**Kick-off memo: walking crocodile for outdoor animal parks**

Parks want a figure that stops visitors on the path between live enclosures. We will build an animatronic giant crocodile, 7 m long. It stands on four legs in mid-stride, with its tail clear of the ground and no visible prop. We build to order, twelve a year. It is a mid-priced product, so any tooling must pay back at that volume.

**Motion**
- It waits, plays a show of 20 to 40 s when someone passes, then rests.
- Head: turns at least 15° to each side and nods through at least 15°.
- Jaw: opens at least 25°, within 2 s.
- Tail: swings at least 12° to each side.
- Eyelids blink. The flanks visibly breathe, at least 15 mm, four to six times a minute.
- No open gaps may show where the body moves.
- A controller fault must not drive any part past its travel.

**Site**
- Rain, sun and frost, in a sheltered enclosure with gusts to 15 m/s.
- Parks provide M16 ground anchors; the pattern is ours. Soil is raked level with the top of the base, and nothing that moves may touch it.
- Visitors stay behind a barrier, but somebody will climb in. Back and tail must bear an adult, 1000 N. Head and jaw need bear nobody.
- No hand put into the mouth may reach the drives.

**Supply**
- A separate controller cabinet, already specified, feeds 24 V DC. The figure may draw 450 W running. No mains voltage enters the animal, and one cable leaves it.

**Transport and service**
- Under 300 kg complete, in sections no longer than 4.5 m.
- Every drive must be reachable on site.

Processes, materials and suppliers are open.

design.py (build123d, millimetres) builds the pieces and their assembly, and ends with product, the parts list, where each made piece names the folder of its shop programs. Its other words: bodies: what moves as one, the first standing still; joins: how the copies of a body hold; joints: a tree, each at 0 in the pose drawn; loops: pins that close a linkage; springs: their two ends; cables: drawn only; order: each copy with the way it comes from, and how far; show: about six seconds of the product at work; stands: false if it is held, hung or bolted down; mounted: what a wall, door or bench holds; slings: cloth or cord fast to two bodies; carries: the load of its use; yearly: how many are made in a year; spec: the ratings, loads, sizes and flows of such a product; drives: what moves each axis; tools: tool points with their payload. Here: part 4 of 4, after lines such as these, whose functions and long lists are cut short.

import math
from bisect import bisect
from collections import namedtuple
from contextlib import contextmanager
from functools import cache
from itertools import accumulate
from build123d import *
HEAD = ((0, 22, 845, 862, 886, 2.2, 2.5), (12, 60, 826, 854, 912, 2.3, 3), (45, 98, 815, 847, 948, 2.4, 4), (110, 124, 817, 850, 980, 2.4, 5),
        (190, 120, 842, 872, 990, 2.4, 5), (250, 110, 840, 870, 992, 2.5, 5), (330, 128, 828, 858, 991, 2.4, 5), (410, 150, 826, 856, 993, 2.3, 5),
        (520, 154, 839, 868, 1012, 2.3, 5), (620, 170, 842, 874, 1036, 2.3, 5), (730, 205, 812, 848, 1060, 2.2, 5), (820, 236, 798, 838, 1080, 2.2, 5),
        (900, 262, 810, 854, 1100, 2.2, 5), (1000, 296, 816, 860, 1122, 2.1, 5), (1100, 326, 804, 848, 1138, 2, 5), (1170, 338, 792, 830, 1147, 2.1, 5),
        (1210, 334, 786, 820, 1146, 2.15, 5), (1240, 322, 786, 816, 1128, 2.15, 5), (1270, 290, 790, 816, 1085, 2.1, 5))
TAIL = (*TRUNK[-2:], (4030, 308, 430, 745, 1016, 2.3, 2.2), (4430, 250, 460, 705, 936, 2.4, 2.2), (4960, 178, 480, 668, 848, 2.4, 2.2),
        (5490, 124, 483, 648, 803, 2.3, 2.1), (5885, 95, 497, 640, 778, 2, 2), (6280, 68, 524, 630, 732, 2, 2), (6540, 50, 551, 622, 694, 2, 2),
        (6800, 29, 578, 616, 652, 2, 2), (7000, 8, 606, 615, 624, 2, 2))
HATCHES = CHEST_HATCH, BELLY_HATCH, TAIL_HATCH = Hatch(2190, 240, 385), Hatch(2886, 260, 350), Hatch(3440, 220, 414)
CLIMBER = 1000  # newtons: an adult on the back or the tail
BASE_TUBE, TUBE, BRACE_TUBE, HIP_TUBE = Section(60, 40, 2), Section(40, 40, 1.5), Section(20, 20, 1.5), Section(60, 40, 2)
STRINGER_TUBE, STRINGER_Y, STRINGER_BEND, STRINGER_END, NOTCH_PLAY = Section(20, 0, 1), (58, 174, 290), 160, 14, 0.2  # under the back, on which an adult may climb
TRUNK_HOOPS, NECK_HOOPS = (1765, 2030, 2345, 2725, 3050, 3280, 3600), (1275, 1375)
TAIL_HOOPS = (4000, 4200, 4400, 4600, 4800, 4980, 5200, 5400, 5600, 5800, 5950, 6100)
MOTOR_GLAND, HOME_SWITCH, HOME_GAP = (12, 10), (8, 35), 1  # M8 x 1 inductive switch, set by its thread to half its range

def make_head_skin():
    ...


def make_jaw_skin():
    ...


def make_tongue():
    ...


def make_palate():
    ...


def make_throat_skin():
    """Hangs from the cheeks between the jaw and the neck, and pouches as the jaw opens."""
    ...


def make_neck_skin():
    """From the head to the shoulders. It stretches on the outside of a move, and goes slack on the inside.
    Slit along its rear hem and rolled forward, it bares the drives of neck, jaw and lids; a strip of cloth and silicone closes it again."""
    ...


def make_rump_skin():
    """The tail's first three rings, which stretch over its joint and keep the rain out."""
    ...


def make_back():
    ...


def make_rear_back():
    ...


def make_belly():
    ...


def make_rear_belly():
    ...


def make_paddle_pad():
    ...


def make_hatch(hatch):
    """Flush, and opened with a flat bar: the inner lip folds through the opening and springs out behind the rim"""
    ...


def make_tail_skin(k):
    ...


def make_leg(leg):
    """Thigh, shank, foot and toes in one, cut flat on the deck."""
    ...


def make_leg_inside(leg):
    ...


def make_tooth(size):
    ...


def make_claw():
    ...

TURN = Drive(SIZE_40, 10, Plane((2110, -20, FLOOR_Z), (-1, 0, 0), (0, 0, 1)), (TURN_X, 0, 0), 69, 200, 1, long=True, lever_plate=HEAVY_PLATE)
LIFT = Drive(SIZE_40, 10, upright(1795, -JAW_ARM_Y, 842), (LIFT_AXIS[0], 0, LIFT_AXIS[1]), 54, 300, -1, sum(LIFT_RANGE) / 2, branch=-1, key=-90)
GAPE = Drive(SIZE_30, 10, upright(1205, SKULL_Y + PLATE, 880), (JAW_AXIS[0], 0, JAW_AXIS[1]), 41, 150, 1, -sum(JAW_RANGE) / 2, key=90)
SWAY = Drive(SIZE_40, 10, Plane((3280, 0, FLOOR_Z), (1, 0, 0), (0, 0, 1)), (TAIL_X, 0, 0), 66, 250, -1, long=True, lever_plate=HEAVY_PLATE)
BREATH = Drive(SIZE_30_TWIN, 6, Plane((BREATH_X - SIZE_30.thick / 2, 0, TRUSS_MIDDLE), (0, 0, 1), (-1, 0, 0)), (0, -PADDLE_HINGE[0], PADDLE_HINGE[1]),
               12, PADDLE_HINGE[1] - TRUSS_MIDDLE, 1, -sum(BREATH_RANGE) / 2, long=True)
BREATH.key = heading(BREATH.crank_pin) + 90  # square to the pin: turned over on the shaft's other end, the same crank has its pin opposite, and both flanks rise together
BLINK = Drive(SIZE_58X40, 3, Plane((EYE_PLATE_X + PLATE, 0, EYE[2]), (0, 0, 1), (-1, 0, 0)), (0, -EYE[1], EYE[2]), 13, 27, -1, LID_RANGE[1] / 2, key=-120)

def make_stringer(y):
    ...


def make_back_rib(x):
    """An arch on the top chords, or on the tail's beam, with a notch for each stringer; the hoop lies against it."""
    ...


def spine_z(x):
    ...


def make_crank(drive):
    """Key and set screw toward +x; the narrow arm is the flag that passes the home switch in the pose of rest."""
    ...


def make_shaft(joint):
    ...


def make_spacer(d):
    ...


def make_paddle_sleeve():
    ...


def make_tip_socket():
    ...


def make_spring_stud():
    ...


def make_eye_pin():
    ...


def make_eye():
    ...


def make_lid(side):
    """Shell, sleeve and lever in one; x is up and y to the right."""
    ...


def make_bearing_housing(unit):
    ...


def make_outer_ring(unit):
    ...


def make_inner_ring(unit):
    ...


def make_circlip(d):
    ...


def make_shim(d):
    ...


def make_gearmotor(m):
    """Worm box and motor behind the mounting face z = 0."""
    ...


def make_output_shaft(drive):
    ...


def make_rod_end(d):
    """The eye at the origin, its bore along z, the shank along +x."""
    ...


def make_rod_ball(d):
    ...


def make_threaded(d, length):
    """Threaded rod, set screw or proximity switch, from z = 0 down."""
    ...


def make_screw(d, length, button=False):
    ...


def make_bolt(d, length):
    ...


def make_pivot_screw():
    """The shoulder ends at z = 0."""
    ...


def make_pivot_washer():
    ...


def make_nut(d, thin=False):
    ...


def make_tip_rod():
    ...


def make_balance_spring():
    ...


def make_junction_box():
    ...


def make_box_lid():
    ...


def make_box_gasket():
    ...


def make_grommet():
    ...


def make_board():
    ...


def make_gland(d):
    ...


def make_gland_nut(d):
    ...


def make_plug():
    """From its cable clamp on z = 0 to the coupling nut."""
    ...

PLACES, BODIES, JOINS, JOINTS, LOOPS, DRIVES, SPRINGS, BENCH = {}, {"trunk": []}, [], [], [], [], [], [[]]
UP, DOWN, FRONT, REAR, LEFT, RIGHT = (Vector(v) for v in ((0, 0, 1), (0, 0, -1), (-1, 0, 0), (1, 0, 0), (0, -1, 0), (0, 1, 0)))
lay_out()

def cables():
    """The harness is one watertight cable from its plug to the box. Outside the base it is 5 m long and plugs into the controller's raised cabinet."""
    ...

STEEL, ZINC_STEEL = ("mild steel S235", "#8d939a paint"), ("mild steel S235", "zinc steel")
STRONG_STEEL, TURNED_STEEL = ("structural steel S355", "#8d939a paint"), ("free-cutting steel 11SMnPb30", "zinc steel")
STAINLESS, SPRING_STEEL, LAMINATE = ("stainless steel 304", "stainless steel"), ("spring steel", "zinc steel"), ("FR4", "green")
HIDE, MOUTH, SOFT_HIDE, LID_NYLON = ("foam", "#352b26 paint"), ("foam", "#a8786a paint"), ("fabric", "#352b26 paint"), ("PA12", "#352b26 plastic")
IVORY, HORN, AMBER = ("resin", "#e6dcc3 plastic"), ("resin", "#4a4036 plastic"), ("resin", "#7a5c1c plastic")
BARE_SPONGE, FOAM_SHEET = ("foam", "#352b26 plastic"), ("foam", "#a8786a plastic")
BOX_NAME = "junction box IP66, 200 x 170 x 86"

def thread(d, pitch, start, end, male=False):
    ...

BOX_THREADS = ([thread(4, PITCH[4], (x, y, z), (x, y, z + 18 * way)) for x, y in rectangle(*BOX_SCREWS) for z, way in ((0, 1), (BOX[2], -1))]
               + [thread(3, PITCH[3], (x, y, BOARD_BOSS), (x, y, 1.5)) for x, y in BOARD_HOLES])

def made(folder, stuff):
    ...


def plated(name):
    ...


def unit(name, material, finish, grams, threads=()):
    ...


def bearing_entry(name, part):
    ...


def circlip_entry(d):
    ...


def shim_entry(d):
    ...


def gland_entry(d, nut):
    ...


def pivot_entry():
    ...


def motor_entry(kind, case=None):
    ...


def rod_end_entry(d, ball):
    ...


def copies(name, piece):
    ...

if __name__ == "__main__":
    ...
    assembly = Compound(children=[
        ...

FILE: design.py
        *copies("Back rib 1765", make_back_rib(TRUNK_HOOPS[0])),  # Back rib 1765
        *copies("Back rib 2030", make_back_rib(TRUNK_HOOPS[1])),  # Back rib 2030
        *copies("Back rib 2345", make_back_rib(TRUNK_HOOPS[2])),  # Back rib 2345
        *copies("Back rib 2725", make_back_rib(TRUNK_HOOPS[3])),  # Back rib 2725
        *copies("Back rib 3050", make_back_rib(TRUNK_HOOPS[4])),  # Back rib 3050
        *copies("Back rib 3280", make_back_rib(TRUNK_HOOPS[5])),  # Back rib 3280
        *copies("Back rib 3600", make_back_rib(TRUNK_HOOPS[6])),  # Back rib 3600
        *copies("Stringer 58", make_stringer(STRINGER_Y[0])),  # Stringer 58
        *copies("Stringer 174", make_stringer(STRINGER_Y[1])),  # Stringer 174
        *copies("Stringer 290", make_stringer(STRINGER_Y[2])),  # Stringer 290
        *copies("Turn crank", make_crank(TURN)),  # Turn crank
        *copies("Lift crank", make_crank(LIFT)),  # Lift crank
        *copies("Jaw crank", make_crank(GAPE)),  # Jaw crank
        *copies("Tail crank", make_crank(SWAY)),  # Tail crank
        *copies("Breath crank", make_crank(BREATH)),  # Breath crank
        *copies("Lid crank", make_crank(BLINK)),  # Lid crank
        *copies("Turn shaft", make_shaft("Turn")),  # Turn shaft
        *copies("Lift shaft", make_shaft("Lift")),  # Lift shaft
        *copies("Jaw shaft", make_shaft("Jaw")),  # Jaw shaft
        *copies("Tail shaft", make_shaft("Tail")),  # Tail shaft
        *copies("Spacer M10", make_spacer(10)),  # Spacer M10
        *copies("Spacer M6", make_spacer(6)),  # Spacer M6
        *copies("Spacer M3", make_spacer(3)),  # Spacer M3
        *copies("Paddle sleeve", make_paddle_sleeve()),  # Paddle sleeve
        *copies("Tip socket", make_tip_socket()),  # Tip socket
        *copies("Spring stud", make_spring_stud()),  # Spring stud
        *copies("Eye pin", make_eye_pin()),  # Eye pin
        *copies("Balance spring", make_balance_spring()),  # Balance spring
        *copies("Board", make_board()),  # Board
        *copies("Head skin", make_head_skin()),  # Head skin
        *copies("Jaw skin", make_jaw_skin()),  # Jaw skin
        *copies("Throat skin", make_throat_skin()),  # Throat skin
        *copies("Neck skin", make_neck_skin()),  # Neck skin
        *copies("Rump skin", make_rump_skin()),  # Rump skin
        *copies("Back", make_back()),  # Back
        *copies("Rear back", make_rear_back()),  # Rear back
        *copies("Belly", make_belly()),  # Belly
        *copies("Rear belly", make_rear_belly()),  # Rear belly
        *copies("Chest hatch", make_hatch(CHEST_HATCH)),  # Chest hatch
        *copies("Belly hatch", make_hatch(BELLY_HATCH)),  # Belly hatch
        *copies("Tail hatch", make_hatch(TAIL_HATCH)),  # Tail hatch
        *copies("Tail root skin", make_tail_skin(0)),  # Tail root skin
        *copies("Tail end skin", make_tail_skin(1)),  # Tail end skin
        *copies("Left fore leg", make_leg("Left fore")),  # Left fore leg
        *copies("Left fore leg inside", make_leg_inside("Left fore")),  # Left fore leg inside
        *copies("Right fore leg", make_leg("Right fore")),  # Right fore leg
        *copies("Right fore leg inside", make_leg_inside("Right fore")),  # Right fore leg inside
        *copies("Left hind leg", make_leg("Left hind")),  # Left hind leg

        *copies("Left hind leg inside", make_leg_inside("Left hind")),  # Left hind leg inside
        *copies("Right hind leg", make_leg("Right hind")),  # Right hind leg
        *copies("Right hind leg inside", make_leg_inside("Right hind")),  # Right hind leg inside
        *copies("Tongue", make_tongue()),  # Tongue
        *copies("Palate", make_palate()),  # Palate
        *copies("Paddle pad", make_paddle_pad()),  # Paddle pad
        *copies("Small tooth", make_tooth("Small")),  # Small tooth
        *copies("Middle tooth", make_tooth("Middle")),  # Middle tooth
        *copies("Large tooth", make_tooth("Large")),  # Large tooth
        *copies("Claw", make_claw()),  # Claw
        *copies("Eye", make_eye()),  # Eye
        *copies("Left lid", make_lid(-1)),  # Left lid
        *copies("Right lid", make_lid(1)),  # Right lid
        *copies("UCFL204 housing", make_bearing_housing("UCFL204")),  # UCFL204 housing
        *copies("UCFL204 outer ring", make_outer_ring("UCFL204")),  # UCFL204 outer ring
        *copies("UCFL204 inner ring", make_inner_ring("UCFL204")),  # UCFL204 inner ring
        *copies("UCFL205 housing", make_bearing_housing("UCFL205")),  # UCFL205 housing
        *copies("UCFL205 outer ring", make_outer_ring("UCFL205")),  # UCFL205 outer ring
        *copies("UCFL205 inner ring", make_inner_ring("UCFL205")),  # UCFL205 inner ring
        *copies("UCFL206 housing", make_bearing_housing("UCFL206")),  # UCFL206 housing
        *copies("UCFL206 outer ring", make_outer_ring("UCFL206")),  # UCFL206 outer ring
        *copies("UCFL206 inner ring", make_inner_ring("UCFL206")),  # UCFL206 inner ring
        *copies("UCFL207 housing", make_bearing_housing("UCFL207")),  # UCFL207 housing
        *copies("UCFL207 outer ring", make_outer_ring("UCFL207")),  # UCFL207 outer ring
        *copies("UCFL207 inner ring", make_inner_ring("UCFL207")),  # UCFL207 inner ring
        *copies("Circlip 20", make_circlip(20)),  # Circlip 20
        *copies("Circlip 25", make_circlip(25)),  # Circlip 25
        *copies("Circlip 30", make_circlip(30)),  # Circlip 30
        *copies("Circlip 35", make_circlip(35)),  # Circlip 35
        *copies("Swing gearmotor", make_gearmotor(TURN.motor)),  # Swing gearmotor
        *copies("Swing gearmotor shaft", make_output_shaft(TURN)),  # Swing gearmotor shaft
        *copies("Lift gearmotor", make_gearmotor(LIFT.motor)),  # Lift gearmotor
        *copies("Lift gearmotor shaft", make_output_shaft(LIFT)),  # Lift gearmotor shaft
        *copies("Jaw gearmotor", make_gearmotor(GAPE.motor)),  # Jaw gearmotor
        *copies("Jaw gearmotor shaft", make_output_shaft(GAPE)),  # Jaw gearmotor shaft
        *copies("Breath gearmotor", make_gearmotor(BREATH.motor)),  # Breath gearmotor
        *copies("Breath gearmotor shaft", make_output_shaft(BREATH)),  # Breath gearmotor shaft
        *copies("Lid gearmotor", make_gearmotor(BLINK.motor)),  # Lid gearmotor
        *copies("Lid gearmotor shaft", make_output_shaft(BLINK)),  # Lid gearmotor shaft
        *copies("Rod end M10", make_rod_end(10)),  # Rod end M10
        *copies("Rod end ball M10", make_rod_ball(10)),  # Rod end ball M10
        *copies("Rod end M6", make_rod_end(6)),  # Rod end M6
        *copies("Rod end ball M6", make_rod_ball(6)),  # Rod end ball M6
        *copies("Rod end M3", make_rod_end(3)),  # Rod end M3
        *copies("Rod end ball M3", make_rod_ball(3)),  # Rod end ball M3
        *copies("Turn rod", make_threaded(TURN.end.d, TURN.stud)),  # Turn rod
        *copies("Lift rod", make_threaded(LIFT.end.d, LIFT.stud)),  # Lift rod
        *copies("Jaw rod", make_threaded(GAPE.end.d, GAPE.stud)),  # Jaw rod
        *copies("Tail rod", make_threaded(SWAY.end.d, SWAY.stud)),  # Tail rod
        *copies("Breath rod", make_threaded(BREATH.end.d, BREATH.stud)),  # Breath rod
        *copies("Lid rod", make_threaded(BLINK.end.d, BLINK.stud)),  # Lid rod
        *copies("Bolt M10x25", make_bolt(10, 25)),  # Bolt M10x25
        *copies("Bolt M10x30", make_bolt(10, 30)),  # Bolt M10x30
        *copies("Bolt M12x40", make_bolt(12, 40)),  # Bolt M12x40
        *copies("Bolt M14x40", make_bolt(14, 40)),  # Bolt M14x40
        *copies("Bolt M14x45", make_bolt(14, 45)),  # Bolt M14x45
        *copies("Bolt M6x10", make_bolt(6, 10)),  # Bolt M6x10
        *copies("Button screw M4x10", make_screw(4, 10, button=True)),  # Button screw M4x10
        *copies("Jam nut M10", make_nut(10, thin=True)),  # Jam nut M10
        *copies("Jam nut M3", make_nut(3, thin=True)),  # Jam nut M3
        *copies("Jam nut M6", make_nut(6, thin=True)),  # Jam nut M6
        *copies("Lock nut M10", make_nut(10)),  # Lock nut M10
        *copies("Lock nut M12", make_nut(12)),  # Lock nut M12
        *copies("Lock nut M14", make_nut(14)),  # Lock nut M14
        *copies("Lock nut M3", make_nut(3)),  # Lock nut M3
        *copies("Lock nut M6", make_nut(6)),  # Lock nut M6
        *copies("Lock nut M8", make_nut(8)),  # Lock nut M8
        *copies("Screw M10x30", make_screw(10, 30)),  # Screw M10x30
        *copies("Screw M10x40", make_screw(10, 40)),  # Screw M10x40
        *copies("Screw M3x20", make_screw(3, 20)),  # Screw M3x20
        *copies("Screw M3x8", make_screw(3, 8)),  # Screw M3x8
        *copies("Screw M4x16", make_screw(4, 16)),  # Screw M4x16
        *copies("Screw M6x16", make_screw(6, 16)),  # Screw M6x16
        *copies("Screw M6x25", make_screw(6, 25)),  # Screw M6x25
        *copies("Screw M6x30", make_screw(6, 30)),  # Screw M6x30
        *copies("Set screw M3x6", make_threaded(3, 6)),  # Set screw M3x6
        *copies("Set screw M5x8", make_threaded(5, 8)),  # Set screw M5x8
        *copies("Switch nut", make_nut(8, thin=True)),  # Switch nut
        *copies("Home switch", make_threaded(*HOME_SWITCH)),  # Home switch
        *copies("Tip rod", make_tip_rod()),  # Tip rod
        *copies("Junction box", make_junction_box()),  # Junction box
        *copies("Box lid", make_box_lid()),  # Box lid
        *copies("Box gasket", make_box_gasket()),  # Box gasket
        *copies("Grommet", make_grommet()),  # Grommet
        *copies("Gland M16", make_gland(16)),  # Gland M16
        *copies("Gland nut M16", make_gland_nut(16)),  # Gland nut M16
        *copies("Gland M25", make_gland(25)),  # Gland M25
        *copies("Gland nut M25", make_gland_nut(25)),  # Gland nut M25
        *copies("Shim 20", make_shim(20)),  # Shim 20
        *copies("Shim 25", make_shim(25)),  # Shim 25
        *copies("Shim 30", make_shim(30)),  # Shim 30
        *copies("Shim 35", make_shim(35)),  # Shim 35
        *copies("Pivot screw", make_pivot_screw()),  # Pivot screw
        *copies("Pivot washer", make_pivot_washer()),  # Pivot washer
        *copies("Plug", make_plug()),  # Plug
    ])

product = {
    "name": "Animatronic giant crocodile, 7 m",
    "yearly": 12,
    "pieces": {
        "Rail": made("rail", STEEL),
        "Cable rail": made("cable_rail", STEEL),
        "Cross tube": made("cross_tube", STEEL),
        "Chord": made("chord", STEEL),
        "Upright": made("upright", STEEL),
        "Rung": made("rung", STEEL),
        "End rung": made("end_rung", STEEL),
        "Brace": made("brace", STEEL),
        "Hip": made("hip", STEEL),
        "Neck beam": made("neck_beam", STEEL),
        "Tail beam": made("tail_beam", STEEL),
        "Tail keel": made("tail_keel", STEEL),
        "Tail chord": made("tail_chord", STEEL),
        "Ridge": made("ridge", STEEL),
        "Stay 100": made("stay_100", STEEL),
        "Stay 150": made("stay_150", STEEL),
        "Stay 200": made("stay_200", STEEL),
        "Stay 250": made("stay_250", STEEL),
        "Stay 450": made("stay_450", STEEL),
        "Neck stay": made("neck_stay", STEEL),
        "Turn link tube": made("turn_link_tube", ZINC_STEEL),
        "Tail link tube": made("tail_link_tube", ZINC_STEEL),
        "Breath link tube": made("breath_link_tube", ZINC_STEEL),
        "Gullet": made("gullet", FOAM_SHEET),
        "Left fore post": made("left_fore_post", STEEL),
        "Right fore post": made("right_fore_post", STEEL),
        "Left hind post": made("left_hind_post", STEEL),
        "Right hind post": made("right_hind_post", STEEL),
        "Trunk hoop 1765": made("trunk_hoop_1765", STEEL),
        "Trunk hoop 2030": made("trunk_hoop_2030", STEEL),
        "Trunk hoop 2345": made("trunk_hoop_2345", STEEL),
        "Trunk hoop 2725": made("trunk_hoop_2725", STEEL),
        "Trunk hoop 3050": made("trunk_hoop_3050", STEEL),
        "Trunk hoop 3280": made("trunk_hoop_3280", STEEL),
        "Trunk hoop 3600": made("trunk_hoop_3600", STEEL),
        "Neck hoop 1275": made("neck_hoop_1275", STEEL),
        "Neck hoop 1375": made("neck_hoop_1375", STEEL),
        "Tail hoop 4000": made("tail_hoop_4000", STEEL),
        "Tail hoop 4200": made("tail_hoop_4200", STEEL),
        "Tail hoop 4400": made("tail_hoop_4400", STEEL),
        "Tail hoop 4600": made("tail_hoop_4600", STEEL),
        "Tail hoop 4800": made("tail_hoop_4800", STEEL),
        "Tail hoop 4980": made("tail_hoop_4980", STEEL),
        "Tail hoop 5200": made("tail_hoop_5200", STEEL),
        "Tail hoop 5400": made("tail_hoop_5400", STEEL),
        "Tail hoop 5600": made("tail_hoop_5600", STEEL),
        "Tail hoop 5800": made("tail_hoop_5800", STEEL),
        "Tail hoop 5950": made("tail_hoop_5950", STEEL),
        "Tail hoop 6100": made("tail_hoop_6100", STEEL),
        "Snout bow": made("snout_bow", STEEL),
        "Jaw bow": made("jaw_bow", STEEL),
        "Paddle loop": made("paddle_loop", STEEL),
        "Cable hook": made("cable_hook", STEEL),
        "Deck": made("deck", STEEL),
        "Anchor tab": made("anchor_tab", STEEL),
        "Rail cap": made("rail_cap", STEEL),
        "Shelf": made("shelf", STEEL),
        "Paddle lug": made("paddle_lug", STEEL),
        "Paddle rib": made("paddle_rib", STEEL),
        "Yoke top": made("yoke_top", STEEL),
        "Yoke lever": made("yoke_lever", STEEL),
        "Yoke cheek": made("yoke_cheek", STEEL),
        "Neck arm": made("neck_arm", STEEL),
        "Neck lever": made("neck_lever", STEEL),
        "Head flange": made("head_flange", STEEL),
        "Left skull side": made("left_skull_side", STEEL),
        "Jaw arm": made("jaw_arm", STEEL),
        "Jaw lever": made("jaw_lever", STEEL),
        "Nose plate": made("nose_plate", STEEL),
        "Throat guard": made("throat_guard", STEEL),
        "Root top": made("root_top", STEEL),
        "Root lever": made("root_lever", STEEL),
        "Tail flange": made("tail_flange", STEEL),
        "Gland plate": made("gland_plate", STEEL),
        "Breath bracket": made("breath_bracket", STEEL),
        "Yoke web": made("yoke_web", STEEL),
        "Right skull side": made("right_skull_side", STEEL),
        "Eye plate": made("eye_plate", STEEL),
        "Turn motor plate": made("turn_motor_plate", STEEL),
        "Tail motor plate": made("tail_motor_plate", STEEL),
        "Neck bearing plate": made("neck_bearing_plate", STEEL),
        "Tail bearing plate": made("tail_bearing_plate", STEEL),
        "Tail tie 4310": made("tail_tie_4310", STEEL),
        "Tail tie 4700": made("tail_tie_4700", STEEL),
        "Tail tie 5120": made("tail_tie_5120", STEEL),
        "Tail tie 5700": made("tail_tie_5700", STEEL),
        "Back rib 1765": made("back_rib_1765", STEEL),
        "Back rib 2030": made("back_rib_2030", STEEL),
        "Back rib 2345": made("back_rib_2345", STEEL),
        "Back rib 2725": made("back_rib_2725", STEEL),
        "Back rib 3050": made("back_rib_3050", STEEL),
        "Back rib 3280": made("back_rib_3280", STEEL),
        "Back rib 3600": made("back_rib_3600", STEEL),
        "Stringer 58": made("stringer_58", STRONG_STEEL),
        "Stringer 174": made("stringer_174", STRONG_STEEL),
        "Stringer 290": made("stringer_290", STRONG_STEEL),
        "Turn crank": made("turn_crank", ZINC_STEEL),
        "Lift crank": made("lift_crank", ZINC_STEEL),
        "Jaw crank": made("jaw_crank", ZINC_STEEL),
        "Tail crank": made("tail_crank", ZINC_STEEL),
        "Breath crank": made("breath_crank", ZINC_STEEL),
        "Lid crank": made("lid_crank", ZINC_STEEL),
        "Turn shaft": made("turn_shaft", STRONG_STEEL),
        "Lift shaft": made("lift_shaft", STRONG_STEEL),
        "Jaw shaft": made("jaw_shaft", STRONG_STEEL),
        "Tail shaft": made("tail_shaft", STRONG_STEEL),
        "Spacer M10": made("spacer_m10", TURNED_STEEL),
        "Spacer M6": made("spacer_m6", TURNED_STEEL),
        "Spacer M3": made("spacer_m3", TURNED_STEEL),
        "Paddle sleeve": made("paddle_sleeve", STEEL),
        "Tip socket": made("tip_socket", STEEL),
        "Spring stud": made("spring_stud", STEEL),
        "Eye pin": made("eye_pin", STAINLESS),
        "Balance spring": made("balance_spring", SPRING_STEEL),
        "Board": made("board", LAMINATE),
        "Head skin": made("head_skin", HIDE),
        "Jaw skin": made("jaw_skin", HIDE),
        "Throat skin": made("throat_skin", SOFT_HIDE),
        "Neck skin": made("neck_skin", SOFT_HIDE),
        "Rump skin": made("rump_skin", SOFT_HIDE),
        "Back": made("back", HIDE),
        "Rear back": made("rear_back", HIDE),
        "Belly": made("belly", HIDE),
        "Rear belly": made("rear_belly", HIDE),
        "Chest hatch": made("chest_hatch", HIDE),
        "Belly hatch": made("belly_hatch", HIDE),
        "Tail hatch": made("tail_hatch", HIDE),
        "Tail root skin": made("tail_root_skin", HIDE),
        "Tail end skin": made("tail_end_skin", HIDE),
        "Left fore leg": made("left_fore_leg", HIDE),
        "Left fore leg inside": made("left_fore_leg_inside", HIDE),
        "Right fore leg": made("right_fore_leg", HIDE),
        "Right fore leg inside": made("right_fore_leg_inside", HIDE),
        "Left hind leg": made("left_hind_leg", HIDE),
        "Left hind leg inside": made("left_hind_leg_inside", HIDE),
        "Right hind leg": made("right_hind_leg", HIDE),
        "Right hind leg inside": made("right_hind_leg_inside", HIDE),
        "Tongue": made("tongue", MOUTH),
        "Palate": made("palate", MOUTH),
        "Paddle pad": made("paddle_pad", BARE_SPONGE),
        "Small tooth": made("small_tooth", IVORY),
        "Middle tooth": made("middle_tooth", IVORY),
        "Large tooth": made("large_tooth", IVORY),
        "Claw": made("claw", HORN),
        "Eye": made("eye", AMBER),
        "Left lid": made("left_lid", LID_NYLON),
        "Right lid": made("right_lid", LID_NYLON),
        "UCFL204 housing": bearing_entry("UCFL204", 0),
        "UCFL204 outer ring": bearing_entry("UCFL204", 1),
        "UCFL204 inner ring": bearing_entry("UCFL204", 2),
        "UCFL205 housing": bearing_entry("UCFL205", 0),
        "UCFL205 outer ring": bearing_entry("UCFL205", 1),
        "UCFL205 inner ring": bearing_entry("UCFL205", 2),
        "UCFL206 housing": bearing_entry("UCFL206", 0),
        "UCFL206 outer ring": bearing_entry("UCFL206", 1),
        "UCFL206 inner ring": bearing_entry("UCFL206", 2),
        "UCFL207 housing": bearing_entry("UCFL207", 0),
        "UCFL207 outer ring": bearing_entry("UCFL207", 1),
        "UCFL207 inner ring": bearing_entry("UCFL207", 2),
        "Circlip 20": circlip_entry(20),
        "Circlip 25": circlip_entry(25),
        "Circlip 30": circlip_entry(30),
        "Circlip 35": circlip_entry(35),
        "Swing gearmotor": motor_entry("Swing", TURN.motor),
        "Swing gearmotor shaft": motor_entry("Swing"),
        "Lift gearmotor": motor_entry("Lift", LIFT.motor),
        "Lift gearmotor shaft": motor_entry("Lift"),
        "Jaw gearmotor": motor_entry("Jaw", GAPE.motor),
        "Jaw gearmotor shaft": motor_entry("Jaw"),
        "Breath gearmotor": motor_entry("Breath", BREATH.motor),
        "Breath gearmotor shaft": motor_entry("Breath"),
        "Lid gearmotor": motor_entry("Lid", BLINK.motor),
        "Lid gearmotor shaft": motor_entry("Lid"),
        "Rod end M10": rod_end_entry(10, 0),
        "Rod end ball M10": rod_end_entry(10, 1),
        "Rod end M6": rod_end_entry(6, 0),
        "Rod end ball M6": rod_end_entry(6, 1),
        "Rod end M3": rod_end_entry(3, 0),
        "Rod end ball M3": rod_end_entry(3, 1),
        "Turn rod": plated(f"ROD M{TURN.end.d}x{TURN.stud}"),
        "Lift rod": plated(f"ROD M{LIFT.end.d}x{LIFT.stud}"),
        "Jaw rod": plated(f"ROD M{GAPE.end.d}x{GAPE.stud}"),
        "Tail rod": plated(f"ROD M{SWAY.end.d}x{SWAY.stud}"),
        "Breath rod": plated(f"ROD M{BREATH.end.d}x{BREATH.stud}"),
        "Lid rod": plated(f"ROD M{BLINK.end.d}x{BLINK.stud}"),
        "Bolt M10x25": plated("ISO4017 M10x25"),
        "Bolt M10x30": plated("ISO4017 M10x30"),
        "Bolt M12x40": plated("ISO4017 M12x40"),
        "Bolt M14x40": plated("ISO4017 M14x40"),
        "Bolt M14x45": plated("ISO4017 M14x45"),
        "Bolt M6x10": plated("ISO4017 M6x10"),
        "Button screw M4x10": plated("ISO7380 M4x10"),
        "Jam nut M10": plated("ISO4035 M10"),
        "Jam nut M3": plated("ISO4035 M3"),
        "Jam nut M6": plated("ISO4035 M6"),
        "Lock nut M10": plated("ISO7040 M10"),
        "Lock nut M12": plated("ISO7040 M12"),
        "Lock nut M14": plated("ISO7040 M14"),
        "Lock nut M3": plated("ISO10511 M3"),
        "Lock nut M6": plated("ISO7040 M6"),
        "Lock nut M8": plated("ISO7040 M8"),
        "Screw M10x30": plated("ISO4762 M10x30"),
        "Screw M10x40": plated("ISO4762 M10x40"),
        "Screw M3x20": plated("ISO4762 M3x20"),
        "Screw M3x8": plated("ISO4762 M3x8"),
        "Screw M4x16": plated("ISO4762 M4x16"),
        "Screw M6x16": plated("ISO4762 M6x16"),
        "Screw M6x25": plated("ISO4762 M6x25"),
        "Screw M6x30": plated("ISO4762 M6x30"),
        "Set screw M3x6": plated("ISO4026 M3x6"),
        "Set screw M5x8": plated("ISO4026 M5x8"),
        "Switch nut": plated("ISO4035 M8x1"),
        "Home switch": unit("inductive proximity switch M8 x 1, PNP, 2 mm, 10 to 30 V, IP67", "brass", "nickel", 20, [thread(8, 1, (0, 0, 0), (0, 0, -HOME_SWITCH[1]), True)]),
        "Tip rod": unit("pultruded glass-fibre rod 10 mm", "glass-fibre epoxy", "white plastic", 110),
        "Junction box": unit(BOX_NAME, "PC", "light grey plastic", 380, BOX_THREADS),
        "Box lid": unit("lid of the " + BOX_NAME, "PC", "light grey plastic", 160),
        "Box gasket": unit("gasket of the " + BOX_NAME, "rubber EPDM", "black rubber", 12),
        "Grommet": unit("harness grommet for a 25 mm hole in a 2 mm wall", "rubber EPDM", "black rubber", 5),
        "Gland M16": gland_entry(16, 0),
        "Gland nut M16": gland_entry(16, 1),
        "Gland M25": gland_entry(25, 0),
        "Gland nut M25": gland_entry(25, 1),
        "Shim 20": shim_entry(20),
        "Shim 25": shim_entry(25),
        "Shim 30": shim_entry(30),
        "Shim 35": shim_entry(35),
        "Pivot screw": pivot_entry(),
        "Pivot washer": plated("ISO7089 M8"),
        "Plug": unit("keyed circular cable plug MS3106F28-11P, IP67, 4 contacts of 23 A and 18 of 13 A", "aluminium", "nickel", 170),
    },
    "bodies": BODIES,
    "joins": JOINS,
    "joints": JOINTS,  # the cranks turn all round, one way, and their strokes pass each range by 0.1 to 1.5 degrees
    "loops": LOOPS,
    "drives": DRIVES,
    "springs": SPRINGS,
    "slings": [["Neck skin-1", "trunk", "head"], ["Throat skin-1", "head", "jaw"], ["Rump skin-1", "trunk", "tail"]],
    "tools": [{"on": "Head skin-1", "at": [0, 0, HEAD[0][3]], "payload_kg": 0}],  # the tip of the snout, which carries nothing
    # Supply: 24 V DC, 19 A at full load and 32 A with every drive at its peak, from the separate 1200 W controller. It ramps each motor up and holds it to
    # its peak current, and has the infrared probe's input, the speaker's output and the latching emergency stop, whose contactor opens the feed of all six
    # drives. No mains enters the figure, which works behind a barrier.
    # Harness, plug to board: 2 x 2.5 mm2 for +24 V, each with its own 20 A breaker, 23 A contact and 24 A terminal; 6 x 1.5 mm2 on 13 A contacts for the
    # motors' returns, which the controller switches; and 7 x 0.25 mm2 for 0 V and the six home signals.
    # The board fuses each channel, and the 24 V, 0.1 A rail of the home switches.
    # Branches, board to each drive: 2 x 1.5 mm2 to the motor and 3 x 0.25 mm2 to the home switch.
    # Channel and home input, rated and peak A: 1 neck turn 4.2, 7; 2 neck lift 6.3, 10.4; 3 jaw 2.5, 4.2; 4 eyelids 0.4, 0.7; 5 breathing 1.3, 2.1; 6 tail 4.2, 7.
    # The worms hold each pose, so there are no brakes.
    "cables": cables(),
    "order": BENCH[0],
    "show": [{"move": {"neck turn": 20, "neck lift": 10, "tail swing": -15, "breathing": 2.5}, "seconds": 2.5},
             {"move": {"jaw": 30, "breathing": 4.6}, "seconds": 1.4},
             {"move": {"eyelids": 55, "breathing": 5.2}, "seconds": 0.5},
             {"move": {"eyelids": 0, "jaw": 0, "neck turn": 0, "neck lift": 0, "tail swing": 0, "breathing": 6.7}, "seconds": 2.5}],
    "carries": [{"on": [f"Stringer {STRINGER_Y[0]}-{k}" for k in (1, 2)], "newtons": CLIMBER}],  # on the back, whose hide settles onto the stringers
    "stands": False,  # it stands by its weight, and is anchored against wind and climbers
    "mounted": [f"Anchor tab-{k + 1}" for k in range(len(PLACES["Anchor tab"]))],
    "spec": {"size": [TAIL[-1][0], None, None], "grams": 220000, "volts": 24, "watts": 450,
             "loads": [{"on": "Tail keel-1", "newtons": CLIMBER, "way": DOWN, "at": [TAIL_HOOPS[-1], 0, spine_z(TAIL_HOOPS[-1]) + TUBE.h / 2]}]},
}
